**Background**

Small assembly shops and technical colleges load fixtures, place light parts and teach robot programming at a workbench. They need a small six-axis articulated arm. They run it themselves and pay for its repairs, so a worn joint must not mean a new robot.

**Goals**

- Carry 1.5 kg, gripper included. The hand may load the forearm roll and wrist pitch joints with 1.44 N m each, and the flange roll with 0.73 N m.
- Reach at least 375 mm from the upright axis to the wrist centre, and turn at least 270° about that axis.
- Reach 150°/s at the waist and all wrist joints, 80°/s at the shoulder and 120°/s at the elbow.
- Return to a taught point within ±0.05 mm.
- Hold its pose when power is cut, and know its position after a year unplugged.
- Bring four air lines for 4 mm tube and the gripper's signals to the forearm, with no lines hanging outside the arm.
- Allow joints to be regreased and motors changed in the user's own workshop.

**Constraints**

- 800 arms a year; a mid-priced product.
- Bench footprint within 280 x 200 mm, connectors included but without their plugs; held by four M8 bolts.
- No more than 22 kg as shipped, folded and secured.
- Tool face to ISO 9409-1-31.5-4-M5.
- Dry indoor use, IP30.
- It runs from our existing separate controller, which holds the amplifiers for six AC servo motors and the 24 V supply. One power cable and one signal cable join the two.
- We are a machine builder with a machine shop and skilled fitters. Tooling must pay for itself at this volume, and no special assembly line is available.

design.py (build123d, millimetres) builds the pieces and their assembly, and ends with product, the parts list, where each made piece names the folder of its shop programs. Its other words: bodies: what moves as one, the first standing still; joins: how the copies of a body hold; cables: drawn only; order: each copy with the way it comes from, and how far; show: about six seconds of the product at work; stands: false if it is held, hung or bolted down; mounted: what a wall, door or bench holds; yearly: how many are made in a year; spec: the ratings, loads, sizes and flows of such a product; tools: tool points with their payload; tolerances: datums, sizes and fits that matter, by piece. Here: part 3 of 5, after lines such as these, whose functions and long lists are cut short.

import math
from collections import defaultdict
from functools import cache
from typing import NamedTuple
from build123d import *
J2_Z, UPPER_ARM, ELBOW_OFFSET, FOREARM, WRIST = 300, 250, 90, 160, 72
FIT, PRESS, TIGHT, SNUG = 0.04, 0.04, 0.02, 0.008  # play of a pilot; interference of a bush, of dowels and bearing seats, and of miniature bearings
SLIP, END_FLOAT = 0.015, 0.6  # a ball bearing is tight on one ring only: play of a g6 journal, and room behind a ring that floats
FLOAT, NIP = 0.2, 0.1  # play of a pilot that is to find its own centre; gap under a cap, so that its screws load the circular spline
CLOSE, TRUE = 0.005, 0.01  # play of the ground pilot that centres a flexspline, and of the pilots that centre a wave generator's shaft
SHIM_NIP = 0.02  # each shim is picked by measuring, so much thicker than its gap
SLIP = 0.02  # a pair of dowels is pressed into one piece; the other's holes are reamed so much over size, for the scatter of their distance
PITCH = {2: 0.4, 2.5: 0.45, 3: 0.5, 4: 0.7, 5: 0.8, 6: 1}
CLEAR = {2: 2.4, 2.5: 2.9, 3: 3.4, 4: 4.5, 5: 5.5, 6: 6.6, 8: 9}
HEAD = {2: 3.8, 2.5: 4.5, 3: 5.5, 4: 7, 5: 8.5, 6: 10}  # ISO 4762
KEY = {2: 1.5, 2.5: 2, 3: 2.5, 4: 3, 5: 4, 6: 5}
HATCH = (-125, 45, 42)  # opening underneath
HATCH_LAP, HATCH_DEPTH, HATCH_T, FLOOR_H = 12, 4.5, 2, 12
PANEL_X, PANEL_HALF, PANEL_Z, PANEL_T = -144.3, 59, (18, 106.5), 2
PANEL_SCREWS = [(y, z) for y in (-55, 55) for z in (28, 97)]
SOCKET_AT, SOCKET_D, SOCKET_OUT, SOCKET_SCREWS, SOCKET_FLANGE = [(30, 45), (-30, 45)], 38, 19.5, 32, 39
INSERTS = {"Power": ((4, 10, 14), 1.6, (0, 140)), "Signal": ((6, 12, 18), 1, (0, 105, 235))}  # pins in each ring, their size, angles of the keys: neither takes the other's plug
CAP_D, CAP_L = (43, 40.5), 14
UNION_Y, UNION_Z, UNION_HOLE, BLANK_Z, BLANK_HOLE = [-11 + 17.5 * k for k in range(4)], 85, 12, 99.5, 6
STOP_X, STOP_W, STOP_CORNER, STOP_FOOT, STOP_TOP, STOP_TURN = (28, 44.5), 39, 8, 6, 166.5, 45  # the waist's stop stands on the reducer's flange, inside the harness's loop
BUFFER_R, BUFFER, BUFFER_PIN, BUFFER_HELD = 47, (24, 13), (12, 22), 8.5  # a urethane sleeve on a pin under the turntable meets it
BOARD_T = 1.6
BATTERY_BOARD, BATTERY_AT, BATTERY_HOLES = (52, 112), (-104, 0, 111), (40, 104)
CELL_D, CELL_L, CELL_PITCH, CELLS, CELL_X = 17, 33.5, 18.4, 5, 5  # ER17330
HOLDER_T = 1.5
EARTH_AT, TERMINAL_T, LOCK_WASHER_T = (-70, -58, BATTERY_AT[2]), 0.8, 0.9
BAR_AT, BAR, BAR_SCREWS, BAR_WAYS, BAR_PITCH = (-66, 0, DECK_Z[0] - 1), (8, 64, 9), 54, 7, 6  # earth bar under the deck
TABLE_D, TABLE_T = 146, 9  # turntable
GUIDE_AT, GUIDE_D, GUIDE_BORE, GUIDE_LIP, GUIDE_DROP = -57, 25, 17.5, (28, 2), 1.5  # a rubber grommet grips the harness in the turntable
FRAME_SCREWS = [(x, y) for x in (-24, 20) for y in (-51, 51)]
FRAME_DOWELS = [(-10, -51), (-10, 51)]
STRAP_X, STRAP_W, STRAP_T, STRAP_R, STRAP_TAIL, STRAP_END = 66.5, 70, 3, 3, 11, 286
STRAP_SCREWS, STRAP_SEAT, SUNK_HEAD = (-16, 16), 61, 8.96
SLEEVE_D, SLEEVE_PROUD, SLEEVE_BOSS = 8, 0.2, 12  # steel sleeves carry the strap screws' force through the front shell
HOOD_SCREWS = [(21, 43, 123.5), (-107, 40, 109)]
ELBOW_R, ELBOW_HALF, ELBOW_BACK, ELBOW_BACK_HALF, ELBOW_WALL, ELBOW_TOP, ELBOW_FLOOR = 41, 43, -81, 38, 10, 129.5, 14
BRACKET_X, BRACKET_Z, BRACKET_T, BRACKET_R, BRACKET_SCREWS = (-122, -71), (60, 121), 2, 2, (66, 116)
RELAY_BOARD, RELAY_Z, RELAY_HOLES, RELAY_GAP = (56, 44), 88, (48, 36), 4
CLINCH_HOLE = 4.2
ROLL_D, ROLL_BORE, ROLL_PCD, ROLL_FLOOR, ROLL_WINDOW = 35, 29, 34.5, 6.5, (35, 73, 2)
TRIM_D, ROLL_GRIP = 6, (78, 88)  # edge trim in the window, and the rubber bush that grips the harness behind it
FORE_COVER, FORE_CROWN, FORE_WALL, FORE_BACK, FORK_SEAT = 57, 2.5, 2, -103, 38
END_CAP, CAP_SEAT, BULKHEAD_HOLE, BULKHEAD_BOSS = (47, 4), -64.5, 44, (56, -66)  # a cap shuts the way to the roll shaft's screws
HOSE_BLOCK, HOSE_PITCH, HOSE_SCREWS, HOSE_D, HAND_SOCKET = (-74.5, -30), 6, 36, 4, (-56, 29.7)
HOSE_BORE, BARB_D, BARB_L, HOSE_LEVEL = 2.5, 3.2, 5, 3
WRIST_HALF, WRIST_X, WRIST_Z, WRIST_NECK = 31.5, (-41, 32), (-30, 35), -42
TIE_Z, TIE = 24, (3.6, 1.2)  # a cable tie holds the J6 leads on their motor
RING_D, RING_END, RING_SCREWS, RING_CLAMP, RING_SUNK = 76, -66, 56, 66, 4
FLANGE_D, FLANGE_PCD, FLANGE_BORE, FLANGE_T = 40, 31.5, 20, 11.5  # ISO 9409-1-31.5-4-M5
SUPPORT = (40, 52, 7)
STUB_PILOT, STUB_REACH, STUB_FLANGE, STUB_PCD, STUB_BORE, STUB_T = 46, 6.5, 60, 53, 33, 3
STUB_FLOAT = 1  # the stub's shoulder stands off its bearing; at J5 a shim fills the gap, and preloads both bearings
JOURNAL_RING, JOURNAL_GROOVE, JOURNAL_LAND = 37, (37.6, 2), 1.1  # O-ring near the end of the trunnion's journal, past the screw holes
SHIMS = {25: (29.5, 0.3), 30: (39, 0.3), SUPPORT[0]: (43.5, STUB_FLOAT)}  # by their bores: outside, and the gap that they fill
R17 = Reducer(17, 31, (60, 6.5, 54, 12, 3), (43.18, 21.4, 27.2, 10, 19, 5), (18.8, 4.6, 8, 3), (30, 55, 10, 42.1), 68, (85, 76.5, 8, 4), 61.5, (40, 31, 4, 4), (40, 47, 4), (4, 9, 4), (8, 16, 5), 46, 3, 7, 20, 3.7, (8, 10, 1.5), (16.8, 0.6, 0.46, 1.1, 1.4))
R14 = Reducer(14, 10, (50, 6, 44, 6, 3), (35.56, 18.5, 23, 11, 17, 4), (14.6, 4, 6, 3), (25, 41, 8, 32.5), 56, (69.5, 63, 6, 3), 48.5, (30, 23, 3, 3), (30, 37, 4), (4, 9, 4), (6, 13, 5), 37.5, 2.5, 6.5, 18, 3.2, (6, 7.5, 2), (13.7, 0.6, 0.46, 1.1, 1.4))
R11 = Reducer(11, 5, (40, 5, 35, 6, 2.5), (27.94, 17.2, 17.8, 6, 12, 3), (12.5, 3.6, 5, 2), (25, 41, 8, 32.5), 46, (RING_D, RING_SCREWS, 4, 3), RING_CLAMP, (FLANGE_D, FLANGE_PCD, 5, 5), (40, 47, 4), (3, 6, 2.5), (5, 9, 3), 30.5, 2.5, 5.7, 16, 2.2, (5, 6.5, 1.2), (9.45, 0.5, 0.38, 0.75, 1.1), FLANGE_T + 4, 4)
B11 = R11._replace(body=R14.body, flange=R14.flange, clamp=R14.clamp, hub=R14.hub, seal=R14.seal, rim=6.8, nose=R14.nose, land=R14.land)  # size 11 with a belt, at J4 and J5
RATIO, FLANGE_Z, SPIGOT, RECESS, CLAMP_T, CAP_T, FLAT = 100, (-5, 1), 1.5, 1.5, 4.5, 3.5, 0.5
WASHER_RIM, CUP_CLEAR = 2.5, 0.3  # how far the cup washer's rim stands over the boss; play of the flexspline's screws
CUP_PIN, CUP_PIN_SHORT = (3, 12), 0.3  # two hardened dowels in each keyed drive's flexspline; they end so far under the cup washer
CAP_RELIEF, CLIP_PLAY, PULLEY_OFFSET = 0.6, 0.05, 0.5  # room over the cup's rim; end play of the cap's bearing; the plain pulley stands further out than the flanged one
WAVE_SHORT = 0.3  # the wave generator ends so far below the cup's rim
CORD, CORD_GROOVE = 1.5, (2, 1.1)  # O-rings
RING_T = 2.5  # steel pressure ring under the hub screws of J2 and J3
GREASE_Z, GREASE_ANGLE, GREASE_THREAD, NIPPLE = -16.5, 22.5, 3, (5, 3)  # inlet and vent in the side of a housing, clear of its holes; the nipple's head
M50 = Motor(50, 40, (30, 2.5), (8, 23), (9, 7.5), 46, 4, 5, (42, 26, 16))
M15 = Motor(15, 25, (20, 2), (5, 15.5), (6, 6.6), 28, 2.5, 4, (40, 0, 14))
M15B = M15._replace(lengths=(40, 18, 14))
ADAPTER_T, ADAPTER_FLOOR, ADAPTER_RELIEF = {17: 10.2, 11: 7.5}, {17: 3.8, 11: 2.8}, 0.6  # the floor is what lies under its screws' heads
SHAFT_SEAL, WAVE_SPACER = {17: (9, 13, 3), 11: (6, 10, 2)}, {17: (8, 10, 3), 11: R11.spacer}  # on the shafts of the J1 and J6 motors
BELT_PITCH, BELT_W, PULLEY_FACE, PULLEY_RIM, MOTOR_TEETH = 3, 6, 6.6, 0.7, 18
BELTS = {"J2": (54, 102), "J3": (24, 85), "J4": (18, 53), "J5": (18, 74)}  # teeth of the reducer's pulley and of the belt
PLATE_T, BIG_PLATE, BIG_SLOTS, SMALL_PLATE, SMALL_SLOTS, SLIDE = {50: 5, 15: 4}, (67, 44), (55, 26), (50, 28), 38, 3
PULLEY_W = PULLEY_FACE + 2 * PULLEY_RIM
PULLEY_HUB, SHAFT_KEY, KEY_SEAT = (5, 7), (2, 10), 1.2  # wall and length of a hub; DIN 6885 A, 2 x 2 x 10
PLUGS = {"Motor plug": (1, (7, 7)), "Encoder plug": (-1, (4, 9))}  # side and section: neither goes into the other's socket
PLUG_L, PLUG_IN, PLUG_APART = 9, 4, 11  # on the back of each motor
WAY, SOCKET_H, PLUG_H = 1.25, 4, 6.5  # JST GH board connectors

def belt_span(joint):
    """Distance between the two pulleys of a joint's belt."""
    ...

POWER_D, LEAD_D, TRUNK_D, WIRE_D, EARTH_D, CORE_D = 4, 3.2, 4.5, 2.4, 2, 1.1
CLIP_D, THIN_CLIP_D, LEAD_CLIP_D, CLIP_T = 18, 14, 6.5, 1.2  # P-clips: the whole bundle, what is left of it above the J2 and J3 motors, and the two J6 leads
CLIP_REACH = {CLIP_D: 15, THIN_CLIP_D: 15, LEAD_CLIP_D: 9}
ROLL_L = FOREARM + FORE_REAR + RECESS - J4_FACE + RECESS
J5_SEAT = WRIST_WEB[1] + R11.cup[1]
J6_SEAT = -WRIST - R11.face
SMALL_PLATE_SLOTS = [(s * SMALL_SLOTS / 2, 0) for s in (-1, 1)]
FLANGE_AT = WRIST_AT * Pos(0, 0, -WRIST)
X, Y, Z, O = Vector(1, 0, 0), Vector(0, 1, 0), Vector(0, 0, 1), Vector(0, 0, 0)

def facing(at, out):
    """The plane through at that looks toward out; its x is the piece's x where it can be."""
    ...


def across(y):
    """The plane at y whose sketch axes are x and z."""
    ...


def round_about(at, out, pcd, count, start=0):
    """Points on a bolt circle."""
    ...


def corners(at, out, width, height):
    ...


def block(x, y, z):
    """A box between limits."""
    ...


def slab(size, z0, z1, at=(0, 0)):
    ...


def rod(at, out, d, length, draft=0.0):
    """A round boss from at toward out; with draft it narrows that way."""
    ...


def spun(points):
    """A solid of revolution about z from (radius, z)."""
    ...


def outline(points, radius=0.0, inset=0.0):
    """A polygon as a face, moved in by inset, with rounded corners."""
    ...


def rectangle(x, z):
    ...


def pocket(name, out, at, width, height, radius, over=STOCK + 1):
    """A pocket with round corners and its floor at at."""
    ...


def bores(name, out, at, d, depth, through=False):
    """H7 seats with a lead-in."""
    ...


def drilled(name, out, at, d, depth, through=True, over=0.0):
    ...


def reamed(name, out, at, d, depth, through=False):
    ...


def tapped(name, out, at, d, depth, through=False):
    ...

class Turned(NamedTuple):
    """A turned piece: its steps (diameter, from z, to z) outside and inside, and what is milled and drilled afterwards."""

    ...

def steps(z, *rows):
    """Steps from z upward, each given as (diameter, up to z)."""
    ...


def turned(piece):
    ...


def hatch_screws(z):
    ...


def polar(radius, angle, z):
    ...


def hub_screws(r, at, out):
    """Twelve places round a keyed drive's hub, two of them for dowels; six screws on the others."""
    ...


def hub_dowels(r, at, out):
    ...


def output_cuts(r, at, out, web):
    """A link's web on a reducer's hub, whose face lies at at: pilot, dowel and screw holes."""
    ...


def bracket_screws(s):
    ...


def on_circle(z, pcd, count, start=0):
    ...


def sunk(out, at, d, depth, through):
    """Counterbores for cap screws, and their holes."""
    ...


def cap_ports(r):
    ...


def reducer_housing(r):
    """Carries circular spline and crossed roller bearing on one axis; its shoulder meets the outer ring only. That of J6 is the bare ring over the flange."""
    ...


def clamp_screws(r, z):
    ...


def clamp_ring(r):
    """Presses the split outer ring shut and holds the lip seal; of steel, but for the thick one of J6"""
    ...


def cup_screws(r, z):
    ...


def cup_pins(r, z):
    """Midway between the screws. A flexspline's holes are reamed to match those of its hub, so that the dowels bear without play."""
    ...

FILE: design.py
def hub(r):
    """The reducer's output. That of J6 is the tool flange, ISO 9409-1-31.5-4-M5."""
    (od, pcd, thread, dowel), top, shoulder = r.hub, r.roller_top, r.roller_low - SHIMS[r.roller[0]][1]
    upper, engaged = [(r.roller[0], top), (r.cup[3] - CLOSE, r.pilot_top)], r.bolt - r.washer_top + top  # journal and flexspline's pilot are ground in one holding
    cuts = [tapped("flexspline screws", Z, cup_screws(r, top), r.cup[5], round(engaged + 1.7 * PITCH[r.cup[5]], 1))]
    if r is R11:
        cuts += [tapped("tool screws", -Z, on_circle(r.face, pcd, 4, 45), thread, 8)._replace(drilled=9.6), reamed("pin hole", -Z, on_circle(r.face, pcd, 1), dowel, 7)]
        return Turned(steps(r.face, (od - FIT / 2, r.face + FLANGE_T), (31, shoulder), *upper), steps(r.face, (FLANGE_BORE, r.face + 6), (0, r.pilot_top)), cuts)
    cuts += [tapped("link screws", -Z, hub_screws(r, (0, 0, r.face), Z), thread, 6.5 if r is R17 else 7), reamed("dowel holes", -Z, hub_dowels(r, (0, 0, r.face), Z), dowel - TIGHT, 5)]
    cuts += [reamed("flexspline dowels", Z, cup_pins(r, top), CUP_PIN[0] - TIGHT, r.pin_held)] * r.keyed
    return Turned(steps(r.face, (od - FIT, shoulder), *upper), [], cuts)


def pressure_ring(r):
    """Lets the hub screws be drawn fully tight on a cast web"""
    _, pcd, thread, _ = r.hub
    return Turned(steps(0, (pcd + HEAD[thread] + 1.5, RING_T)), steps(0, (pcd - HEAD[thread] - 1.5, RING_T)), [drilled("screw holes", Z, hub_screws(r, Z * RING_T, Z), CLEAR[thread], RING_T)], 0.3)


def bearing_plate(r):
    """Lies solid on the hub and seats the flexspline; its rim holds the bearing's inner ring on the shim"""
    top, holes = -r.cup[1], r.cup[5] + CUP_CLEAR
    cuts = [drilled("screw holes", Z, cup_screws(r, top), holes, r.plate)] + [reamed("dowel holes", Z, cup_pins(r, top), CUP_PIN[0] + SLIP, r.plate, True)] * r.keyed
    return Turned(steps(r.roller_top, (SHIMS[r.roller[0]][0], top)), steps(r.roller_top, (r.cup[3] + FIT, top)), cuts, 0.3)


def cup_washer(r):
    """Spreads the screws' force on the flexspline. It sits on the same pilot, and guides the input shaft's inner bearing, which floats in it"""
    _, _, boss, bore, _, thread = r.cup
    inside = steps(r.boss_top, *[(bore, r.pilot_top + 0.3)] * (bore > r.inner[1]), (r.inner[1] + SNUG, r.washer_top))
    return Turned(steps(r.boss_top, (boss + 2 * WASHER_RIM, r.washer_top)), inside, [drilled("screw holes", -Z, cup_screws(r, r.boss_top), thread + CUP_CLEAR, r.washer)], 0.3)


def pulley_length(keyed):
    return PULLEY_W + PULLEY_HUB[1] * keyed


def key_middle():
    """From the pulley's inner face."""
    return pulley_length(True) - SHAFT_KEY[1] / 2 - 1.5


def input_shaft(r):
    """Carries the wave generator on a flat and the pulley on a key or a flat; the cap's bearing, between collar and spacer, locates it"""
    d, (small, _, width) = r.wave[2], r.inner
    inner, outer = [(small + SNUG / 2, r.washer_top), (1.3 * small, r.washer_top + 1)], [(d + 1.4, r.cap_bearing), (d - SNUG / 2, r.pulley_z + pulley_length(r.keyed))]
    outside = steps(r.washer_top - width, *inner, (d, r.spline[1] - WAVE_SHORT), *outer)
    flats = [pocket("flat", X, (d / 2 - FLAT, 0, z), d + 6, 4, 2, 1) for z in [-r.wave[1] / 2] + [r.pulley_z + PULLEY_W / 2] * (not r.keyed)]
    seat = pocket("key seat", X, (d / 2 - KEY_SEAT, 0, r.pulley_z + key_middle()), *SHAFT_KEY, SHAFT_KEY[0] / 2, KEY_SEAT + 0.2)
    return Turned(outside, [], flats + [seat] * r.keyed, 0.3)

def input_cap(r):
    """Closes a belt-driven reducer on its O-ring and holds the input shaft's sealed bearing between a lip and a retaining ring; it fits round the circular spline or into the housing"""
    (od, w, pcd, count, thread), (_, seat, width) = r.spline, r.outer
    lip, top = r.cap_bearing + width, w + CAP_T
    if r.rim < w:
        low, outside, skirt = r.rim + NIP, [(r.body - 0.4, top)], [(od, w)]
    else:
        low, outside, skirt = w, [(od - TRUE, r.rim + NIP), (R11.body - 0.4, top)], []
    inside = steps(low, *skirt, (round(r.cup[0] + 1), w + CAP_RELIEF), (seat - SNUG, lip), (seat - 2, lip + 0.8))
    cuts = [drilled("screw holes", Z, on_circle(top, pcd, count), CLEAR[thread], CAP_T)]
    cuts += [tapped("grease ports", Z, cap_ports(r), GREASE_THREAD, CAP_T - CAP_RELIEF, True)] if cap_ports(r) else []
    flank = r.cap_bearing - CLIP_PLAY - r.clip[2]
    return Turned(steps(low, *outside, (seat + 5, lip + 0.8)), inside, cuts, 0.3, recesses=[(r.clip[0], flank, flank + r.clip[1])])


def seal_seat(r, m):
    """Where the air side of a motor's shaft seal lies in its adapter."""
    return r.spline[1] + ADAPTER_T[r.size] - m.pilot[1] - 0.2


def motor_adapter(r, m):
    """Closes a reducer whose wave generator sits on the motor's shaft: a wall with a lip seal and blind threads keep the grease from the motor"""
    od, w, pcd, count, thread = r.spline
    t, (_, seal, width), air = ADAPTER_T[r.size], SHAFT_SEAL[r.size], seal_seat(r, m)
    inside = steps(r.rim + NIP, (od, w), (round(r.cup[0] + 1), w + ADAPTER_RELIEF), (WAVE_SPACER[r.size][1] + 1, air - width), (seal, air), (m.pilot[0], w + t))
    engaged = motor_screw(m) - m.flange
    cuts = sunk(Z, on_circle(w + t, pcd, count), thread, t - ADAPTER_FLOOR[r.size], t) + [tapped("motor screws", Z, on_circle(w + t, m.pcd, 2, 135), m.screw, round(engaged + 1.6 * PITCH[m.screw], 1))]
    return Turned(steps(r.rim + NIP, (r.body - 0.4, w + t)), inside, cuts, 0.3)


def motor_screw(m):
    return 10 if m is M50 else 8


def stub_steps(seat, locates):
    """From the bearing's inner end out to the flange that lies on seat. The journal slides into its bearing; only one that locates has a shoulder there."""
    face = seat - STUB_REACH
    journal = [(SUPPORT[0] - SLIP, face), (SUPPORT[0] + 3, face + STUB_FLOAT)] if locates else [(SUPPORT[0] - SLIP, face + STUB_FLOAT)]
    return steps(face - SUPPORT[2], *journal, (STUB_PILOT - FIT, seat), (STUB_FLANGE, seat + STUB_T))


def stub():
    """The harness runs through it"""
    outside = stub_steps(0, False)
    return Turned(outside, steps(outside[0][1], (STUB_BORE, STUB_T)), [drilled("screw holes", Z, on_circle(STUB_T, STUB_PCD, 4, 45), CLEAR[3], STUB_T)], 0.6)


def ring_middle():
    return WRIST_HALF - SUPPORT[2] + JOURNAL_LAND + JOURNAL_GROOVE[1] / 2 - J5_SEAT


def trunnion():
    """Bearing journal and housing of the J5 reducer in one. An O-ring under the cap, one in the journal and the sealed bearing keep the grease in"""
    (od, _, pcd, count, thread), (groove, width) = B11.spline, JOURNAL_GROOVE
    outside = stub_steps(FORK_SEAT - J5_SEAT, True)
    top = outside[-1][2]
    cuts = [tapped("circular spline screws", Z, on_circle(0, pcd, count), thread, 4.2), drilled("screw holes", Z, on_circle(top, STUB_PCD, 4, 45), CLEAR[3], STUB_T)]
    inside = steps(outside[0][1], (29.6, 0), (od, top - CORD_GROOVE[1]), (od + 2 * CORD_GROOVE[0], top))
    return Turned(outside, inside, cuts, grooves=[(groove, ring_middle() - width / 2, ring_middle() + width / 2)])


def roll_shaft():
    """From the J4 reducer to the forearm; the harness enters by its window"""
    (w0, w1, floor), face = ROLL_WINDOW, (0, 0, RECESS)
    cuts = [
        *output_cuts(B11, face, -Z, ROLL_FLOOR)[1:],
        tapped("forearm screws", Z, on_circle(ROLL_L, ROLL_PCD, 6), 3, 7),
        reamed("forearm dowel", Z, on_circle(ROLL_L, ROLL_PCD, 1, 270), 3 - TIGHT, 5),
        pocket("harness window", X, (floor, 0, (w0 + w1) / 2), ROLL_D + 20, w1 - w0, 6, ROLL_D / 2),
    ]
    outside = steps(0, (ROLL_D, ROLL_L - 15), (SUPPORT[0] - SLIP, ROLL_L))
    return Turned(outside, steps(0, (B11.hub[0], RECESS), (0, RECESS + ROLL_FLOOR), (ROLL_BORE, ROLL_L)), cuts)


TABLE_SUNK = 4.2


def turntable():
    """Joins the J1 hub to the shoulder frame"""
    top = lambda points: [(x, y, TABLE_T) for x, y in points]
    cuts = [
        *sunk(Z, on_circle(TABLE_T, R17.hub[1], 6), 4, TABLE_SUNK, TABLE_T - RECESS),
        reamed("hub dowels", Z, hub_dowels(R17, Z * TABLE_T, Z), R17.hub[3] + SLIP, TABLE_T - RECESS, True),
        tapped("frame screws", Z, top(FRAME_SCREWS), 6, TABLE_T, True),
        reamed("frame dowels", Z, top(FRAME_DOWELS), 5 - TIGHT, TABLE_T, True),
        bores("grommet hole", Z, top([(GUIDE_AT, 0)]), GUIDE_D, TABLE_T, True),
        reamed("buffer pin", Z, [polar(-BUFFER_R, STOP_TURN, TABLE_T)], BUFFER_PIN[0] - TIGHT, TABLE_T, True),
    ]
    return Turned(steps(0, (TABLE_D, TABLE_T)), steps(0, (R17.hub[0], RECESS), (16, TABLE_T)), cuts)


@cache
def make_reducer_housing_17():
    return turned(reducer_housing(R17))


@cache
def make_reducer_housing_14():
    return turned(reducer_housing(R14))


@cache
def make_reducer_housing_11():
    return turned(reducer_housing(R11))


@cache
def make_roll_housing():
    return turned(reducer_housing(B11))


@cache
def make_roll_hub():
    return turned(hub(B11))


@cache
def make_pressure_ring_17():
    return turned(pressure_ring(R17))


@cache
def make_pressure_ring_14():
    return turned(pressure_ring(R14))


@cache
def make_clamp_ring_17():
    return turned(clamp_ring(R17))


@cache
def make_clamp_ring_14():
    return turned(clamp_ring(R14))


@cache
def make_clamp_ring_11():
    return turned(clamp_ring(R11))


@cache
def make_hub_17():
    return turned(hub(R17))


@cache
def make_hub_14():
    return turned(hub(R14))


@cache
def make_bearing_plate_17():
    return turned(bearing_plate(R17))


@cache
def make_bearing_plate_14():
    return turned(bearing_plate(R14))


@cache
def make_bearing_plate_11():
    return turned(bearing_plate(R11))


@cache
def make_cup_washer_17():
    return turned(cup_washer(R17))


@cache
def make_cup_washer_14():
    return turned(cup_washer(R14))


@cache
def make_cup_washer_11():
    return turned(cup_washer(R11))


@cache
def make_input_shaft_17():
    return turned(input_shaft(R17))


@cache
def make_input_shaft_14():
    return turned(input_shaft(R14))


@cache
def make_input_shaft_11():
    return turned(input_shaft(B11))


@cache
def make_input_cap_17():
    return turned(input_cap(R17))


@cache
def make_input_cap_14():
    return turned(input_cap(R14))


@cache
def make_input_cap_11():
    return turned(input_cap(B11))


@cache
def make_tool_flange():
    return turned(hub(R11))


@cache
def make_motor_adapter_17():
    return turned(motor_adapter(R17, M50))


@cache
def make_motor_adapter_11():
    return turned(motor_adapter(R11, M15))


@cache
def make_stub():
    return turned(stub())


@cache
def make_trunnion():
    return turned(trunnion())


@cache
def make_roll_shaft():
    return turned(roll_shaft())


@cache
def make_turntable():
    return turned(turntable())


# ======================================================================== sheet pieces


class Sheet(NamedTuple):
    """A laser-cut piece in the flat: round holes (x, y, d), slots (x, y, d, travel, angle), and threads tapped afterwards (x, y, d)."""

    size: tuple
    t: float
    radius: float
    holes: list
    slots: list = []
    taps: list = []


def flat(piece):
    with BuildPart() as part:
        with BuildSketch():
            RectangleRounded(*piece.size, piece.radius)
            for x, y, d in piece.holes + piece.taps:
                with Locations((x, y)):
                    Circle(d / 2, mode=Mode.SUBTRACT)
            for x, y, d, travel, angle in piece.slots:
                with Locations((x, y)):
                    SlotCenterToCenter(travel, d, rotation=angle, mode=Mode.SUBTRACT)
        extrude(amount=piece.t)
    return part.part


def holes_at(points, d):
    return [(p.X, p.Y, d) for p in points]


PANEL_AT = Plane((PANEL_X, 0, sum(PANEL_Z) / 2), -Y, -X)
HATCH_AT = Plane((sum(HATCH[:2]) / 2, 0, HATCH_DEPTH), X, -Z)


def on_panel(points):
    return [PANEL_AT.to_local_coords(Vector(PANEL_X, y, z)) for y, z in points]


def connector_plate():
    holes = holes_at(on_panel(PANEL_SCREWS), CLEAR[3]) + holes_at(on_panel(SOCKET_AT), SOCKET_D + 0.4)
    holes += holes_at([p for at in on_panel(SOCKET_AT) for p in corners(at, Z, SOCKET_SCREWS, SOCKET_SCREWS)], CLEAR[2.5])
    holes += holes_at(on_panel((y, UNION_Z) for y in UNION_Y), UNION_HOLE + 0.3) + holes_at(on_panel((y, BLANK_Z) for y in UNION_Y), BLANK_HOLE)
    return Sheet((2 * PANEL_HALF, PANEL_Z[1] - PANEL_Z[0]), PANEL_T, 3, holes)


def bottom_plate():
    """Closes the base from below"""
    size = (HATCH[1] - HATCH[0] + 2 * HATCH_LAP - 1, 2 * (HATCH[2] + HATCH_LAP) - 1)
    return Sheet(size, HATCH_T, 12, holes_at(map(HATCH_AT.to_local_coords, hatch_screws(HATCH_DEPTH)), CLEAR[3]))


def motor_plate(m, size, slots, screw, angle):
    """The motor slides with it to tighten the belt"""
    return Sheet(size, PLATE_T[m.watts], 4, [(0, 0, m.pilot[0] + 0.2)], [(x, y, CLEAR[screw], SLIDE, angle) for x, y in slots], holes_at(on_circle(0, m.pcd, 2, 45), m.screw))


def arm_motor_plate():
    return motor_plate(M50, BIG_PLATE, [(p.X, p.Y) for p in corners(O, Z, *BIG_SLOTS)], 4, 90)


def j4_motor_plate():
    return motor_plate(M15, SMALL_PLATE, SMALL_PLATE_SLOTS, 3, 90)


def j5_motor_plate():
    return motor_plate(M15B, SMALL_PLATE, SMALL_PLATE_SLOTS, 3, 0)


@cache
def make_connector_plate():
    return flat(connector_plate())


@cache
def make_bottom_plate():
    return flat(bottom_plate())


@cache
def make_arm_motor_plate():
    return flat(arm_motor_plate())


@cache
def make_j4_motor_plate():
    return flat(j4_motor_plate())


@cache
def make_j5_motor_plate():
    return flat(j5_motor_plate())


RELAY_AT = Plane((BRACKET_X[0] - BRACKET_T - RELAY_GAP, 0, RELAY_Z), -Y, -X)


def relay_posts(x):
    return corners((x, 0, RELAY_Z), X, *RELAY_HOLES)


@cache
def make_elbow_bracket():
    """Guards the J4 belt, and carries the relay board and the hood's rear"""
    (back, front), (hx, _, hz), half = BRACKET_X, HOOD_SCREWS[1], ELBOW_BACK_HALF
    with BuildPart() as bracket:
        with BuildSketch(Plane.XY.offset(BRACKET_Z[0])):
            for grow, mode in ((BRACKET_T, Mode.ADD), (0, Mode.SUBTRACT)):
                add(outline(rectangle((back - grow, front + 20), (-half - grow, half + grow)), BRACKET_R + grow), mode=mode)
            add(outline(rectangle((front, front + 30), (-50, 50))), mode=Mode.SUBTRACT)
        extrude(amount=BRACKET_Z[1] - BRACKET_Z[0])
        add([rod(p, -Y, CLEAR[3], 100) for p in bracket_screws(1.2)] + [rod((hx, 50, hz), -Y, CLINCH_HOLE, 100)], mode=Mode.SUBTRACT)
        add([rod(p, -X, CLINCH_HOLE, BRACKET_T) for p in relay_posts(back)], mode=Mode.SUBTRACT)
    return bracket.part


def strap_screws(z):
    """Two of the tool flange's four."""
    return round_about((FLANGE_AT.position.X, 0, z), Z, FLANGE_PCD, 2, 45)


@cache
def make_transport_strap():
    top = FLANGE_AT.position.Z
    with BuildPart() as strap:
        with BuildSketch(across(0)):
            for grow, mode in ((STRAP_T, Mode.ADD), (0, Mode.SUBTRACT)):
                add(outline(rectangle((-30, STRAP_X + grow), (200, top - STRAP_T + grow)), STRAP_R + grow), mode=mode)
            add(outline(rectangle((STRAP_TAIL, 100), (STRAP_END, 600))), mode=Mode.INTERSECT)
        extrude(amount=STRAP_W / 2, both=True)
        add([rod(p, -Z, CLEAR[5], STRAP_T) for p in strap_screws(top)], mode=Mode.SUBTRACT)
        with Locations(*(facing((STRAP_X + STRAP_T, y, J2_Z), X) for y in STRAP_SCREWS)):
            CounterSinkHole(CLEAR[4] / 2, SUNK_HEAD / 2, STRAP_T + 1, 90)
    return strap.part


# ======================================================================== circuit boards


def circuit_board(size, holes):
    return Sheet(size, BOARD_T, 2, holes_at(corners(O, Z, *holes), 3.2))


@cache
def make_battery_board():
    return flat(circuit_board(BATTERY_BOARD, BATTERY_HOLES))


@cache
def make_relay_board():
    return flat(circuit_board(RELAY_BOARD, RELAY_HOLES))


# ======================================================================== bought parts


def hexagon(z0, z1, flats):
    with BuildSketch(Plane.XY.offset(z0), mode=Mode.PRIVATE) as section:
        RegularPolygon(flats / 2, 6, major_radius=False)
    return Solid.extrude(section.sketch.face(), Z * (z1 - z0))


def shank(d, length):
    return [(0, -length), (0.38 * d, -length), (d / 2, 0.12 * d - length), (d / 2, 0)]


@cache
def make_cap_screw(d, length):
    with BuildPart() as screw:
        add(spun([*shank(d, length), (HEAD[d] / 2, 0), (HEAD[d] / 2, 0.9 * d), (HEAD[d] / 2 - 0.1 * d, d), (0, d)]))
        add(hexagon(0.45 * d, d, KEY[d]), mode=Mode.SUBTRACT)
    return screw.part


@cache
def make_button_screw(d, length):
    r, h = {2.5: (2.35, 1.4), 3: (2.85, 1.65)}[d]
    with BuildPart() as screw:
        add(spun([*shank(d, length), (r, 0), (r, 0.15 * h), (0.9 * r, 0.4 * h), (0.45 * r, h), (0, h)]))
        add(hexagon(0.35 * h, h, 0.65 * d), mode=Mode.SUBTRACT)
    return screw.part


@cache
def make_countersunk_screw(d, length):
    with BuildPart() as screw:
        add(spun([*shank(d, length)[:3], (d / 2, (d - SUNK_HEAD) / 2), (SUNK_HEAD / 2, 0), (0, 0)]))
        add(hexagon(-0.45 * d, 0, 0.625 * d), mode=Mode.SUBTRACT)
    return screw.part


@cache
def make_set_screw(d, length):
    with BuildPart() as screw:
        add(spun([*shank(d, length), (0, 0)]))
        add(hexagon(-0.4 * length, 0, d / 2), mode=Mode.SUBTRACT)
    return screw.part


@cache
def make_dowel(d, length):
    return turned(Turned(steps(0, (d, length)), edge=0.1 * d))


def bush(outside, bore, z0, z1, edge=0.1):
    return turned(Turned(steps(z0, (outside, z1)), steps(z0, (bore, z1)), edge=edge))


@cache
def make_ball_ring(size, outer):
    d, od, width = size
    parting = d + 0.325 * (od - d)
    return bush(od, parting + 0.4, 0, width, 0.2) if outer else bush(parting, d, 0, width)


@cache
def make_roller_ring(size, outer):
    d, od, width, pitch = size
    p, h, c = pitch / 2, 0.27 * width, width / 2
    with BuildPart() as ring:
        if outer:
            add(spun([(p + 0.25, 0), (od / 2 - 0.4, 0), (od / 2, 0.4), (od / 2, width - 0.4), (od / 2 - 0.4, width), (p + 0.25, width), (p + 0.25, c + h), (p + 0.25 + h, c), (p + 0.25, c - h)]))
        else:
            add(spun([(d / 2 + 0.4, 0), (p - 0.25, 0), (p - 0.25, c - h), (p, c - h), (p + h, c), (p, c + h), (p - 0.25, c + h), (p - 0.25, width), (d / 2 + 0.4, width), (d / 2, width - 0.4), (d / 2, 0.4)]))
    return ring.part


@cache
def make_lip_seal(size):
    """Its air side lies on z = 0."""
    r, outer, w = size[0] / 2 - 0.05, size[1] / 2, size[2]
    lips = [(0.25, 0), (1, 0), (1, 0.92), (0.92, 1), (0.72, 1), (0.72, 0.28), (0.45, 0.28), (0.28, 0.78), (0.17, 0.8), (0, 0.65)]
    with BuildPart() as seal:
        add(spun([(r + u * (outer - r), v * w) for u, v in lips]))
    return seal.part


@cache
def make_spacer(size):
    return bush(size[1], size[0], 0, size[2], 0.05)


@cache
def make_shim(bore):
    outside, gap = SHIMS[bore]
    return bush(outside, bore + 0.1, -SHIM_NIP / 2, gap + SHIM_NIP / 2, 0.02)


@cache
def make_retaining_ring(r):
    groove, _, t, wall, _ = r.clip
    return bush(groove, groove - 2 * wall, -t, 0, 0.02)


@cache
def make_end_cap():
    """A steel cup in a rubber coat; its rim lies on z = 0."""
    d, width = END_CAP
    return turned(Turned(steps(0, (d, width)), steps(0, (d - 4, width - 1.5), (0, width)), edge=0.6))


@cache
def make_compression_sleeve():
    return bush(SLEEVE_D, CLEAR[4], 0, STRAP_X - STRAP_SEAT, 0.2)


def key_shape(height):
    """Lies along z on x = 0."""
    with BuildSketch(Plane.YZ, mode=Mode.PRIVATE) as plan:
        SlotOverall(*SHAFT_KEY[::-1], rotation=90)
    return Solid.extrude(plan.sketch.face(), X * height)


@cache
def make_key():
    with BuildPart() as key:
        add(key_shape(SHAFT_KEY[0]))
    return key.part


@cache
def make_grease_nipple():
    flats, h = NIPPLE
    with BuildPart() as nipple:
        add([spun([*shank(GREASE_THREAD, 2.5), (0, 0)]), hexagon(0, h - 1, flats - 0.5), rod(Z * (h - 1), Z, flats - 1, 1)])
        add(rod(Z * h, -Z, 2.4, 1, 0.8), mode=Mode.SUBTRACT)
    return nipple.part


@cache
def make_vent_plug():
    with BuildPart() as plug:
        add([spun([*shank(GREASE_THREAD, 2.5), (0, 0)]), hexagon(0, NIPPLE[1] - 1, NIPPLE[0] - 0.5)])
    return plug.part


@cache
def make_buffer():
    return bush(BUFFER[0], BUFFER_PIN[0], 0, BUFFER[1], 0.8)


@cache
def make_waist_grommet():
    """Slit on one side; its lip lies on the turntable, and its mouth stands out below the hole's edge."""
    top = TABLE_T + GUIDE_LIP[1]
    with BuildPart() as grip:
        add(turned(Turned(steps(-GUIDE_DROP, (GUIDE_D, TABLE_T), (GUIDE_LIP[0], top)), steps(-GUIDE_DROP, (GUIDE_BORE, top)), edge=1.2)))
        add(block((0, GUIDE_D), (-0.1, 0.1), (-GUIDE_DROP, top)), mode=Mode.SUBTRACT)
    return grip.part


@cache
def make_cable_bush():
    """Slit on one side, so that it can be laid round the harness."""
    with BuildPart() as grip:
        add(bush(ROLL_BORE, THIN_CLIP_D, *ROLL_GRIP, 0.8))
        add(block((0, ROLL_BORE), (-0.1, 0.1), ROLL_GRIP), mode=Mode.SUBTRACT)
    return grip.part


@cache
def make_edge_trim():
    """A U-section on one long edge of the roll shaft's window."""
    floor, length = ROLL_WINDOW[2], ROLL_WINDOW[1] - ROLL_WINDOW[0] - 12
    with BuildPart() as trim:
        add(rod((floor - 0.8, (ROLL_D + ROLL_BORE) / 4, -length / 2), Z, TRIM_D, length))
        add(bush(ROLL_D, ROLL_BORE, -length, length) & block((-ROLL_D, floor), (0, ROLL_D), (-length, length)), mode=Mode.SUBTRACT)
    return trim.part


@cache
def make_cable_tie():
    half, reach, (width, t) = M15.side / 2, PLUG_APART / 2 + LEAD_D / 2, TIE
    loop = [(half, -half), (half, half), (-half, half), (-half, -half), (-reach, -half - LEAD_D), (reach, -half - LEAD_D)]
    with BuildPart() as tie:
        with BuildSketch():
            add(outline(loop, 2, -t))
            with Locations((half + 2, 0)):
                Rectangle(4, 5)
            add(outline(loop, 0.8), mode=Mode.SUBTRACT)
        extrude(amount=width)
    return tie.part


@cache
def make_o_ring(bore):
    with BuildPart() as ring:
        Torus((bore + CORD) / 2, CORD / 2)
    return ring.part


@cache
def make_circular_spline(r):
    od, w, pcd, count, thread = r.spline
    return turned(Turned(steps(0, (od, w)), steps(0, (1.002 * r.cup[0], w)), [drilled("", Z, on_circle(w, pcd, count), CLEAR[thread], w)], 0.3))


@cache
def make_flexspline(r):
    (pitch, depth, boss, bore, _, thread), w = r.cup, r.spline[1]
    out, t, low, b = 0.4965 * pitch, r.skin, -depth, boss / 2
    with BuildPart() as cup:
        wall = [(out - 4 * t, low + t / 2), (out - t / 2, low + 4 * t), (out - t / 2, -t), (out, 0), (out, w), (out - 1.5 * t, w), (out - 1.5 * t, low + 4.5 * t), (out - 4.5 * t, low + 1.5 * t)]
        add(spun([(bore / 2, low), (b, low), (b, low + t / 2), *wall, (b, low + 1.5 * t), (b, r.boss_top), (bore / 2, r.boss_top)]))
        holes = [(p, CLEAR[thread]) for p in cup_screws(r, low - 0.5)] + [(p, CUP_PIN[0]) for p in cup_pins(r, low - 0.5)]
        add([rod(p, Z, d, 5) for p, d in holes], mode=Mode.SUBTRACT)
    return cup.part


@cache
def make_wave_generator(r):
    """Cam and thin ball bearing."""
    (hub_d, length, shaft, thread), pitch, w = r.wave, r.cup[0], r.spline[1]
    ball, track = 0.07 * pitch, 0.41 * pitch
    with BuildPart() as cam:
        groove = [(track + 0.4 * ball, w - 0.3), (track + 0.4 * ball, w / 2), (track - 0.4 * ball, w / 2), (track - 0.4 * ball, w - 0.3)]
        add(spun([(shaft / 2, -length), (hub_d / 2, -length), (hub_d / 2, 0), (0.475 * pitch, 0), (0.475 * pitch, w - 0.3), *groove, (shaft / 2, w - 0.3)]))
        with Locations((0, 0, w / 2 - 0.1)):
            with PolarLocations(track, 23, 4):
                Sphere(ball / 2)
        add([rod((0, 0, -length / 2), way, thread, hub_d) for way in (X, -Y)], mode=Mode.SUBTRACT)
        add(bush(hub_d - 2, hub_d - 2.8, w / 2, w), mode=Mode.SUBTRACT)
    return cam.part


def motor_section(m, z0, z1, flange=False):
    """Square with cut corners; behind the flange, channels let a key reach the two screws."""
    with BuildSketch(Plane.XY.offset(z0), mode=Mode.PRIVATE) as section:
        Rectangle(m.side, m.side)
        chamfer(section.vertices(), 0.06 * m.side)
        with PolarLocations(m.pcd / 2, 2, 45):
            Circle((CLEAR[m.screw] if flange else HEAD[m.screw] + 1) / 2, mode=Mode.SUBTRACT)
            if not flange:
                Rectangle(8, HEAD[m.screw] + 1, align=(Align.MIN, Align.CENTER), mode=Mode.SUBTRACT)
    return Solid.extrude(section.sketch.face(), Z * (z1 - z0))


@cache
def make_stator(m):
    end = -m.lengths[0]
    with BuildPart() as stator:
        add([motor_section(m, -m.flange, 0, True), motor_section(m, end, -m.flange), rod(O, Z, m.pilot[0] - TRUE, m.pilot[1])])
        add([rod((0, 0, end), Z, m.shaft[0] + 0.06, 60), rod(-Z * 3.2, Z, m.shoulder[0] + 0.06, 9), rod((0, 0, end + 7), Z, m.side / 2, -end - 14)], mode=Mode.SUBTRACT)
    return stator.part


@cache
def make_rotor(m):
    """Shaft with a shoulder, a flat on x and, at 50 W, a key seat on y; magnets, brake disc and encoder disc."""
    (d, length), (stator, brake, _) = m.shaft, m.lengths
    with BuildPart() as rotor:
        add([rod((0, 0, -stator - brake - 6), Z, d, stator + brake + 6 + length), rod((0, 0, 8 - stator), Z, m.side / 2 - 0.8, stator - 16)])
        add(rod((0, 0, -stator - brake - 6), Z, 0.6 * m.side, 1.5))
        if brake:
            add(rod((0, 0, -stator - 4), Z, 0.62 * m.side, 2.5))
        add(rod(-Z * 3, Z, m.shoulder[0], m.shoulder[1] + 3))
        add(block((d / 2 - FLAT, d), (-d, d), (m.shoulder[1] + 1.5, length)), mode=Mode.SUBTRACT)
        if m is M50:
            add(Rot(0, 0, 90) * Pos(d / 2 - KEY_SEAT, 0, m.shoulder[1] + key_middle()) * key_shape(d), mode=Mode.SUBTRACT)
    return rotor.part


@cache
def make_brake(m):
    top, low = -m.lengths[0], -m.lengths[0] - m.lengths[1]
    with BuildPart() as brake:
        add(motor_section(m, low, top))
        add([rod((0, 0, low), Z, m.shaft[0] + 1, top - low), rod((0, 0, top - 4.2), Z, 0.65 * m.side, 4.2)], mode=Mode.SUBTRACT)
    return brake.part


def keyed(name, z0, z1, x=0):
    """The section of a plug, with its key."""
    size = PLUGS[name][1]
    return slab(size, z0, z1, (x, 0)) + slab((2, 2), z0, z1, (x, size[1] / 2))


@cache
def make_encoder(m):
    """Its back has the sockets for power and for the encoder's lead."""
    top = m.back + m.lengths[2]
    with BuildPart() as encoder:
        add(motor_section(m, m.back, top))
        add([rod((0, 0, top - 7), Z, 0.65 * m.side, 7), *(keyed(name, m.back, m.back + PLUG_IN, s * PLUG_APART / 2) for name, (s, _) in PLUGS.items())], mode=Mode.SUBTRACT)
    return encoder.part


@cache
def make_motor_plug(name):
    with BuildPart() as plug:
        add([keyed(name, 0, PLUG_IN), slab([side + 1 for side in PLUGS[name][1]], PLUG_IN - PLUG_L, 0)])
    return plug.part


def way_size(ways, grow=0.0):
    return (WAY * (ways - 1) + 2.5 + 2 * grow, 2.75 + 1.5 * grow)


@cache
def make_board_socket(ways):
    with BuildPart() as socket:
        add(slab(way_size(ways, 1), 0, SOCKET_H))
        add([slab(way_size(ways), 1, SOCKET_H), slab((1.5, 1), 1, SOCKET_H, (0, 1.3))], mode=Mode.SUBTRACT)
    return socket.part


@cache
def make_board_plug(ways):
    with BuildPart() as plug:
        add([slab(way_size(ways), 1, SOCKET_H), slab((1.5, 1), 1, SOCKET_H, (0, 1.3)), slab(way_size(ways, 0.7), SOCKET_H, PLUG_H)])
    return plug.part


def pitch_radius(teeth):
    return teeth * BELT_PITCH / (2 * math.pi)


@cache
def make_pulley(teeth, bore, flanged):
    """HTD 3M. Only the motor's is flanged, so that the belt slips off the other."""
    tip, hubbed = pitch_radius(teeth) - 0.38, bore > M15.shaft[0]
    with BuildPart() as pulley:
        with BuildSketch():
            Circle(tip)
            with PolarLocations(tip, teeth):
                SlotOverall(2.56, 2.05, mode=Mode.SUBTRACT)
        extrude(amount=PULLEY_W)
        if flanged:
            add([rod((0, 0, z), Z, 2 * tip + 4, PULLEY_RIM) for z in (0, PULLEY_W - PULLEY_RIM)])
        if hubbed:
            add(rod(Z * PULLEY_W, Z, bore + 2 * PULLEY_HUB[0], PULLEY_HUB[1]))
            add(block((0, bore / 2 + 1), (-SHAFT_KEY[0] / 2, SHAFT_KEY[0] / 2), (0, pulley_length(True))), mode=Mode.SUBTRACT)
        d, z, ways = pulley_screws(hubbed)
        add([rod(O, Z, bore, pulley_length(True)), *(rod(Z * z, way, d, tip + 2) for way in ways)], mode=Mode.SUBTRACT)
    return pulley.part


def pulley_screws(hubbed):
    """Thread, height and ways of a pulley's two set screws: in the hub, one of them on the key; in the small pulleys of the wrist, through two grooves."""
    return (4, PULLEY_W + PULLEY_HUB[1] / 2, (X, -Y)) if hubbed else (3, PULLEY_W / 2, (X, X.rotate(Axis.Z, -5 * 360 / MOTOR_TEETH)))


def belt_geometry(joint):
    """Pitch radii of the reducer's and the motor's pulley, slant and length of the straight runs."""
    r1, r2, span = pitch_radius(BELTS[joint][0]), pitch_radius(MOTOR_TEETH), belt_span(joint)
    slant = math.asin((r1 - r2) / span)
    return r1, r2, slant, span * math.cos(slant)


@cache
def make_belt(joint):
    """The reducer's pulley turns about the origin, the motor's lies along x."""
    (r1, r2, a, run), span = belt_geometry(joint), belt_span(joint)
    wrap = r2 * (math.pi - 2 * a)

    def point(s, h):
        if s < run:
            return (r1 + h) * math.sin(a) + s * math.cos(a), (r1 + h) * math.cos(a) - s * math.sin(a)
        if s < run + wrap:
            return span + (r2 + h) * math.sin(a + (s - run) / r2), (r2 + h) * math.cos(a + (s - run) / r2)
        if s < 2 * run + wrap:
            x, y = point(max(0, 2 * run + wrap - s - 1e-9), h)
            return x, -y
        t = a - math.pi / 2 - (s - 2 * run - wrap) / r1
        return (r1 + h) * math.cos(t), (r1 + h) * math.sin(t)

    tooth = [(-1.05, -0.38), (-0.8, -1.05), (-0.33, -1.52), (0.33, -1.52), (0.8, -1.05), (1.05, -0.38)]
    top = [point(0, 0.8), point(run, 0.8)]
    with BuildPart() as belt:
        with BuildSketch():
            with BuildLine():
                Line(*top)
                ThreePointArc(top[1], (span + r2 + 0.8, 0), (top[1][0], -top[1][1]))
                Line(*((x, -y) for x, y in top))
                ThreePointArc((top[0][0], -top[0][1]), (-r1 - 0.8, 0), top[0])
            make_face()
            add(outline([point((k + 0.5) * BELT_PITCH + u, h) for k in range(BELTS[joint][1]) for u, h in tooth]), mode=Mode.SUBTRACT)
        extrude(amount=BELT_W / 2, both=True)
    return belt.part


@cache
def make_panel_socket(name):
    """Fitted from behind the plate, whose inner face is z = 0."""
    top, (rings, pin, keys) = PANEL_T + SOCKET_OUT, INSERTS[name]
    with BuildPart() as socket:
        with BuildSketch():
            RectangleRounded(SOCKET_FLANGE, SOCKET_FLANGE, 3)
        extrude(amount=-4)
        add([rod(O, Z, SOCKET_D, top), rod(O, -Z, SOCKET_D - 5, 14)])
        add([rod((0, 0, top), -Z, SOCKET_D - 5, 12), *(rod(p, -Z, 2.5, 4) for p in corners(O, Z, SOCKET_SCREWS, SOCKET_SCREWS))], mode=Mode.SUBTRACT)
        add([Rot(0, 0, angle) * slab((1.6 if angle else 2.5, 2), top - 12, top - 1, (0, SOCKET_D / 2 - 3)) for angle in keys])
        add([rod(p, Z, pin, 8) for k, count in enumerate(rings, 1) for p in on_circle(top - 12, 8.4 * k, count)])
    return socket.part


@cache
def make_dust_cap(d):
    """z = 0 is the socket's mouth."""
    with BuildPart() as cap:
        add(spun([(SOCKET_D / 2, 1.5 - CAP_L), (d / 2, 1.5 - CAP_L), (d / 2, 1.5), (d / 2 - 2, 1.5), (d / 2 - 2.5, 1), (0, 1), (0, 0), (SOCKET_D / 2, 0)]))
        fillet(cap.edges().filter_by(GeomType.CIRCLE).group_by(Axis.Z)[-1].sort_by(SortBy.RADIUS)[-1], 0.8)
    return cap.part


@cache
def make_air_union():
    """Push-in at both ends; z = 0 is the plate's inner face."""
    tube = HOSE_D / 2
    with BuildPart() as union:
        outside = [(4.6, -13), (4.6, -4), (UNION_HOLE / 2, -4), (UNION_HOLE / 2, 9), (5.5, 9), (4.3, 20), (4.9, 20), (4.9, 21.2), (3.4, 21.2), (3.4, 22.5), (4.7, 22.5), (4.7, 24.5)]
        add(spun([(tube, -13), *outside, (tube, 24.5), (tube, 11), (1.4, 11), (1.4, -1), (tube, -1)]))
        add(hexagon(-4, 0, 14) - rod(O, -Z, 8, 4))
    return union.part


@cache
def make_union_nut():
    with BuildPart() as nut:
        add(hexagon(PANEL_T, PANEL_T + 4, 14))
        Hole(UNION_HOLE / 2)
    return nut.part


@cache
def make_blanking_plug():
    """Closes a spare hole for a valve's hose."""
    with BuildPart() as plug:
        add(spun([(0, -3), (BLANK_HOLE / 2 - 0.6, -3), (BLANK_HOLE / 2, -1), (BLANK_HOLE / 2, PANEL_T), (5.2, PANEL_T), (4.6, 7.5), (2.4, 7.5), (2.2, 11), (0, 11)]))
    return plug.part

CELL_PLACES = [Vector(CELL_X - CELL_L / 2, (k - CELLS // 2) * CELL_PITCH, HOLDER_T + CELL_D / 2 + 0.1) for k in range(CELLS)]


@cache
def make_battery_holder():
    """Five cradles, each with its own plus lead; the end walls carry the contact springs."""
    with BuildPart() as holder:
        add(flat(circuit_board(BATTERY_BOARD, BATTERY_HOLES)._replace(t=HOLDER_T)))
        add(slab((CELL_L + 3, CELLS * CELL_PITCH + 1.4), HOLDER_T, CELL_PLACES[0].Z + 2.6, (CELL_X, 0)))
        add([rod(p, X, CELL_D, CELL_L) for p in CELL_PLACES], mode=Mode.SUBTRACT)
    return holder.part


@cache
def make_cell():
    return turned(Turned(steps(0, (CELL_D, CELL_L - 1), (5.5, CELL_L))))


@cache
def make_p_clip(d):
    """The screw stands on the origin, the bundle runs along y."""
    centre = (-CLIP_REACH[d], d / 2 + CLIP_T)
    with BuildPart() as clip:
        with BuildSketch(across(0)):
            with Locations(centre):
                Circle(d / 2 + CLIP_T)
            add(outline(rectangle((centre[0] - 1, 5), (0, 2 * CLIP_T))))
            with Locations(centre):
                Circle(d / 2, mode=Mode.SUBTRACT)
        extrude(amount=5, both=True)
        add(rod(O, Z, CLEAR[3], 5), mode=Mode.SUBTRACT)
    return clip.part


@cache
def make_ring_terminal():
    with BuildPart() as terminal:
        add([rod(O, Z, 8, TERMINAL_T), block((0, 8), (-1.4, 1.4), (0, TERMINAL_T)), rod((7, 0, 2), X, 3.9, 9)])
        add([rod(O, Z, 4.3, 1), rod((9, 0, 2), X, 2.4, 7)], mode=Mode.SUBTRACT)
    return terminal.part


BAR_Y = [(k - BAR_WAYS // 2) * BAR_PITCH for k in range(BAR_WAYS)]


@cache
def make_earth_bar():
    width, _, height = BAR
    with BuildPart() as bar:
        add([slab(BAR, 0, height), *(rod((0, y, height), Z, 5, 2.5) for y in BAR_Y)])
        add([rod((-width / 2, y, height / 2), X, 3, width) for y in BAR_Y] + [slab((6, 0.8), height + 1.5, height + 3, (0, y)) for y in BAR_Y], mode=Mode.SUBTRACT)
        add([rod((0, s * BAR_SCREWS / 2, 0), Z, CLEAR[4], height) for s in (-1, 1)], mode=Mode.SUBTRACT)
    return bar.part


@cache
def make_lock_washer():
    """DIN 127 B, M4, pressed flat."""
    with BuildPart() as washer:
        add(rod(O, Z, 7.6, LOCK_WASHER_T))
        add([rod(O, Z, 4.6, LOCK_WASHER_T), block((0, 4), (-0.15, 0.15), (0, LOCK_WASHER_T))], mode=Mode.SUBTRACT)
    return washer.part


HOSE_X = [(k - 1.5) * HOSE_PITCH for k in range(4)]


@cache
def make_hose_block():
    """Four barbed elbows in a row: the hoses go on along -y and the hand's tubes along -z."""
    root, half, top = HOSE_BORE / 2, HOSE_LEVEL, 2 * HOSE_LEVEL
    barb = spun([(0, 0), (root, 0), (root, 2), (BARB_D / 2, 2), (root - 0.2, BARB_L), (0, BARB_L)])
    with BuildPart() as manifold:
        add([slab((4 * HOSE_PITCH + 3, 2 * half), 0, top), slab((HOSE_SCREWS + 8, 2 * half), 0, 3)])
        for x in HOSE_X:
            add([seat((x, half, HOSE_LEVEL), Y) * barb, Pos(x, 0, top) * barb])
            add([rod((x, -0.8, HOSE_LEVEL), Y, 1.6, 12), rod((x, 0, HOSE_LEVEL), Z, 1.5, 12)], mode=Mode.SUBTRACT)
        add([rod((s * HOSE_SCREWS / 2, 0, 0), Z, CLEAR[3], 3) for s in (-1, 1)], mode=Mode.SUBTRACT)
    return manifold.part


@cache
def make_hand_socket():
    """The screw stands on the origin."""
    with BuildPart() as socket:
        add([slab((8, 10), 0, 2, (0, 1)), slab((16, 7), 0, 8, (-2, 9))])
        add([rod(O, Z, CLEAR[3], 2), slab((11, 4), 3, 8, (-2, 9)), slab((2, 1), 3, 8, (-2, 11.4))], mode=Mode.SUBTRACT)
    return socket.part


@cache
def make_clinch_nut():
    return turned(Turned(steps(-0.9, (CLINCH_HOLE, 0), (6.3, 1.5)), steps(-0.9, (3, 1.5)), edge=0.05))


@cache
def make_standoff():
    return bush(CLINCH_HOLE, 3, 0, BRACKET_T + RELAY_GAP, 0.05)


# ======================================================================== where each copy goes, and in what order

PLACES, BODIES, JOINS, KEPT = defaultdict(list), defaultdict(list), [], {}


def listed(v):
    return [round(c, 4) + 0.0 for c in Vector(v)]


def seat(at, out, turn=0):
    return facing(at, out).location * Rot(0, 0, turn)


class Bench:
    """A run of assembly steps. Places and ways are given in its frame, and what it fits belongs to its body."""

    def __init__(self, frame, body, steps=None):
        self.frame, self.body, self.steps = frame, body, [] if steps is None else steps

    def on(self, frame=None, body=None):
        """The same run of steps, in another frame or for another body."""
        return Bench(frame or self.frame, body or self.body, self.steps)

    def aside(self, at=Pos()):
        """A bench of its own, for a group that is built first."""
        return Bench(self.frame * at, self.body)

    def point(self, at):
        return (self.frame * Pos(Vector(at))).position

    def way(self, way):
        return self.point(way) - self.point(O)

    def place(self, name, at=Pos()):
        PLACES[name].append(self.frame * at)
        BODIES[self.body].append(f"{name}-{len(PLACES[name])}")
        return BODIES[self.body][-1]

    def put(self, copies, way, travel):
        self.steps.append({"put": copies, "from": listed(self.way(way)), "travel": travel} if self.steps else {"put": copies})
        return copies

    def fit(self, name, at=Pos(), way=Z, travel=60, into=None, how="press"):
        copy = self.put([self.place(name, at)], way, travel)[0]
        if into:
            JOINS.append([copy, into, how])
        return copy

    def several(self, name, points, out, travel, into=None, how="press"):
        copies = self.put([self.place(name, seat(p, out)) for p in points], out, travel)
        JOINS.extend([copy, into, how] for copy in copies if into)
        return copies

    def screws(self, d, length, points, out, under=0.0, kind="Screw"):
        """Their heads bear so far above the points. Screws of drives and links, and all set screws, go in with thread locker."""
        return self.several(f"{kind} M{d}x{length}", [Vector(p) + out * under for p in points], out, length + 4)

    def pins(self, d, length, points, out, sunk_by, into, kind="Pin"):
        return self.several(f"{kind} {d}x{length}", [Vector(p) - out * sunk_by for p in points], out, length + 2, into)

    def bearing(self, name, at, way, inner_body, housing=None, shaft=None):
        """The outer ring belongs to this bench's body."""
        rings = self.put([self.place(f"{name} outer ring", at), self.on(body=inner_body).place(f"{name} inner ring", at)], way, 45)
        JOINS.extend([ring, other, "press"] for ring, other in zip(rings, (housing, shaft)) if other)
        return rings

    def take(self, name, group, way, travel):
        self.steps.append({"group": name, "steps": group.steps})
        self.put([f"@{name}"], way, travel)


def pulley_turns(joint):
    """How both pulleys stand, so that their grooves meet the belt's teeth."""
    r1, r2, slant, run = belt_geometry(joint)
    return [90 - math.degrees(slant + s) for s in (-BELT_PITCH / 2 / r1, (BELT_PITCH / 2 - run % BELT_PITCH) / r2)]


def fit_pulley(bench, kind, teeth, bore, z):
    """It goes on to a shoulder or a spacer. The first set screw bears on the key or the flat; a keyed motor has a flat for the second."""
    hubbed, r = bore > M15.shaft[0], bore / 2
    d, height, ways = pulley_screws(hubbed)
    if hubbed:
        bench.fit("Key", Pos(r - KEY_SEAT, 0, z + key_middle()), X, 5)
    pulley = bench.fit(f"{kind} {teeth}T bore {bore}", Pos(0, 0, z))
    tips = (r - KEY_SEAT + SHAFT_KEY[0], r - FLAT * (kind == "Motor pulley")) if hubbed else (r - FLAT, r)
    length = 5 if hubbed else 3
    for way, tip in zip(ways, tips):
        bench.screws(d, length, [way * tip + Z * (z + height)], way, length, "Set screw")
    return pulley


def spacer_name(size):
    return "Spacer {}x{}x{}".format(*size)


def fit_spacer(bench, size, z, way=Z):
    bench.fit(spacer_name(size), Pos(0, 0, z), way, 25)


def fit_grease_ports(bench, ports, flush=False):
    """Grease goes in at the first until it comes out at the second, whose plug is taken out for that. The bare ring of J6 has two flush plugs."""
    for k, (at, way) in enumerate(ports):
        if flush:
            bench.screws(GREASE_THREAD, 3, [at], way, kind="Set screw")
        else:
            bench.several("Vent plug" if k else "Grease nipple", [at], way, 8)


def fit_wave_generator(bench, joint, r):
    _, length, shaft, thread = r.wave
    KEPT[joint, "wave generator"] = bench.fit(f"Wave generator {r.size}", way=-Z)
    for way, reach in ((X, shaft / 2 - FLAT), (-Y, shaft / 2)):
        bench.screws(thread, thread + 1, [way * reach - Z * length / 2], way, thread + 1, "Set screw")


def fit_motor(bench, joint, m, turn=0):
    """The bench's frame is the motor's."""
    kind = f"{m.watts} W" + " braked" * (m is M15B)
    KEPT[joint, "motor"] = [bench.place(f"Stator {kind}"), bench.on(body=f"{joint} rotor").place(f"Rotor {kind}", Rot(0, 0, turn))]
    bench.put(KEPT[joint, "motor"] + [bench.place(f"{part} {kind}") for part in ["Brake"] * bool(m.lengths[1]) + ["Encoder"]], -Z, 40)
    KEPT[joint, "encoder"], KEPT[joint, "back"] = BODIES[bench.body][-1], bench.on(bench.frame * Pos(0, 0, m.back))
    bench.screws(m.screw, motor_screw(m), on_circle(-m.flange, m.pcd, 2, 45), -Z)


def plug_in(bench, joint, travel=PLUG_IN + 1):
    back = KEPT[joint, "back"]
    bench = bench.on(back.frame, back.body)
    plugs = bench.put([bench.place(name, Pos(s * PLUG_APART / 2, 0, 0)) for name, (s, _) in PLUGS.items()], -Z, travel)
    JOINS.extend([plug, KEPT[joint, "encoder"], "press"] for plug in plugs)


def fit_cup(bench, joint, r):
    """Flexspline and washer; the bench's body is the reducer's output. Cup and teeth are greased as they go in. Screws of class 12.9: friction holds 80, 42 and 17 N m in sizes 17, 14 and 11; in an emergency stop the keyed drives' dowels take the rest."""
    KEPT[joint, "flexspline"], KEPT[joint, "output"] = bench.fit(f"Flexspline {r.size}"), bench.body
    bench.fit(f"Cup washer {r.size}")
    bench.screws(r.cup[5], r.bolt - 4 * (joint == "J5"), cup_screws(r, r.washer_top), Z)


def fit_input(bench, joint, r, toward):
    """Circular spline, and the cap with its shaft and pulley; toward is the angle at which the motor lies. Both bearings are pressed in the open, and the inner one slides into the cup washer."""
    _, w, pcd, count, thread = r.spline
    fit_spline(bench, r)
    turning = bench.aside(Rot(0, 0, toward + pulley_turns(joint)[0])).on(body=f"{joint} input")
    shaft = turning.fit(f"Input shaft {r.size}")
    fit_wave_generator(turning, joint, r)
    turning.on(body=KEPT[joint, "output"]).bearing(f"Bearing {BALL_NAMES[r.inner]}", Pos(0, 0, r.washer_top - r.inner[2]), -Z, turning.body, shaft=shaft)
    lid = bench.aside()
    cap = lid.fit(f"Input cap {r.size}")
    lid.bearing(f"Bearing {BALL_NAMES[r.outer]}", Pos(0, 0, r.cap_bearing), -Z, turning.body, cap)
    lid.steps.append({"put": [lid.place(f"Retaining ring {r.outer[1]}", Pos(0, 0, r.cap_bearing - CLIP_PLAY))], "in_place": "wound"})
    fit_grease_ports(lid, [(at, Z) for at in cap_ports(r)])
    turning.take(f"{joint} cap", lid, Z, 40)
    KEPT[joint, "input"] = bench
    bench.take(f"{joint} input", turning, Z, 45)
    bench.screws(thread, 16 if r.keyed else 12, on_circle(w + CAP_T, pcd, count), Z, kind="Screw" if r.keyed else "Button screw")
    turning = bench.on(turning.frame, turning.body)
    fit_spacer(turning, r.spacer, r.pulley_z - r.spacer[2])
    KEPT[joint, "pulley"] = fit_pulley(turning, "Pulley", BELTS[joint][0], r.wave[2], r.pulley_z)


def fit_spline(bench, r):
    bench.fit(f"Circular spline {r.size}")
    bench.fit(f"O-ring {r.spline[0]}", Pos(0, 0, r.rim + (NIP - CORD_GROOVE[1]) / 2), travel=20)


def fit_direct_motor(bench, joint, r, m):
    _, w, pcd, count, thread = r.spline
    fit_spline(bench, r)
    unit = bench.aside()
    adapter = unit.fit(f"Motor adapter {r.size}")
    unit.fit(f"Lip seal {SHAFT_SEAL[r.size][0]}", seat(Z * seal_seat(r, m), -Z), Z, 20, adapter)
    fit_motor(unit.on(bench.frame * seat(Z * (w + ADAPTER_T[r.size]), -Z)), joint, m)
    rotor = unit.on(body=f"{joint} rotor")
    fit_spacer(rotor, WAVE_SPACER[r.size], w - WAVE_SHORT, -Z)
    fit_wave_generator(rotor, joint, r)
    bench.take(f"{joint} motor", unit, Z, 30)
    bench.screws(thread, 16 if r.keyed else 12, on_circle(w + ADAPTER_FLOOR[r.size], pcd, count), Z)


def reducer(joint, r, frame, body, output_frame, output_body):
    """Builds housing, output bearing, seal, hub and flexspline on a bench of their own. J4 has the clamp ring of J3."""
    bench, like = Bench(frame, body), R14 if r is B11 else r
    output = bench.on(output_frame, output_body)
    bench.fit("Roll housing" if r is B11 else f"Reducer housing {r.size}")
    bench.bearing(f"Crossed roller bearing {r.roller[0]}", Pos(0, 0, r.roller_low), -Z, output_body)
    ring = bench.fit(f"Clamp ring {like.size}", Pos(0, 0, r.roller_low - like.roller_low), -Z)
    if r is R11:
        bench.screws(3, 10, clamp_screws(r, RING_END - J6_SEAT + RING_SUNK), -Z)
    else:
        bench.screws(3, 12, clamp_screws(r, r.roller_low - SPIGOT - CLAMP_T), -Z, kind="Button screw")
    bench.fit(f"Lip seal {r.seal[0]}", Pos(0, 0, r.seal_seat - r.seal[2]), -Z, 20, ring)
    unit = output.aside()
    KEPT[joint, "hub"] = unit.fit({R11: "Tool flange", B11: "Roll hub"}.get(r, f"Hub {r.size}"))
    if r is not R11:
        unit.pins(r.hub[3], 10, hub_dowels(r, Z * r.face, Z), -Z, 5, KEPT[joint, "hub"])
    if r.keyed:
        unit.pins(*CUP_PIN, cup_pins(r, r.roller_top), Z, r.pin_held, KEPT[joint, "hub"], "Cup pin")
    unit.fit(f"Shim {r.roller[0]}", Pos(0, 0, r.roller_low - SHIMS[r.roller[0]][1]), travel=30)
    output.take(f"{joint} hub", unit, -Z, 60)
    output.fit(f"Bearing plate {r.size}")
    fit_cup(output, joint, r)
    return bench


def fit_hub_screws(bench, r, at, length):
    """They draw a cast web, whose far face lies at at, onto the hub. Class 12.9 on the steel ring: friction holds 140 N m at J2 and 60 N m at J3."""
    bench.fit(f"Pressure ring {r.size}", seat(at, -Y), -Y, 70)
    bench.screws(r.hub[2], length, hub_screws(r, at, Y), -Y, RING_T)


def fit_earth(bench, at, out, turn):
    stud = bench.on(bench.frame * seat(at, out, turn))
    KEPT[bench.body, "earth"] = stud
    stud.fit("Earth terminal", travel=70)
    stud.fit("Lock washer", Pos(0, 0, TERMINAL_T), travel=70)
    stud.screws(4, 8, [O], Z, TERMINAL_T + LOCK_WASHER_T)
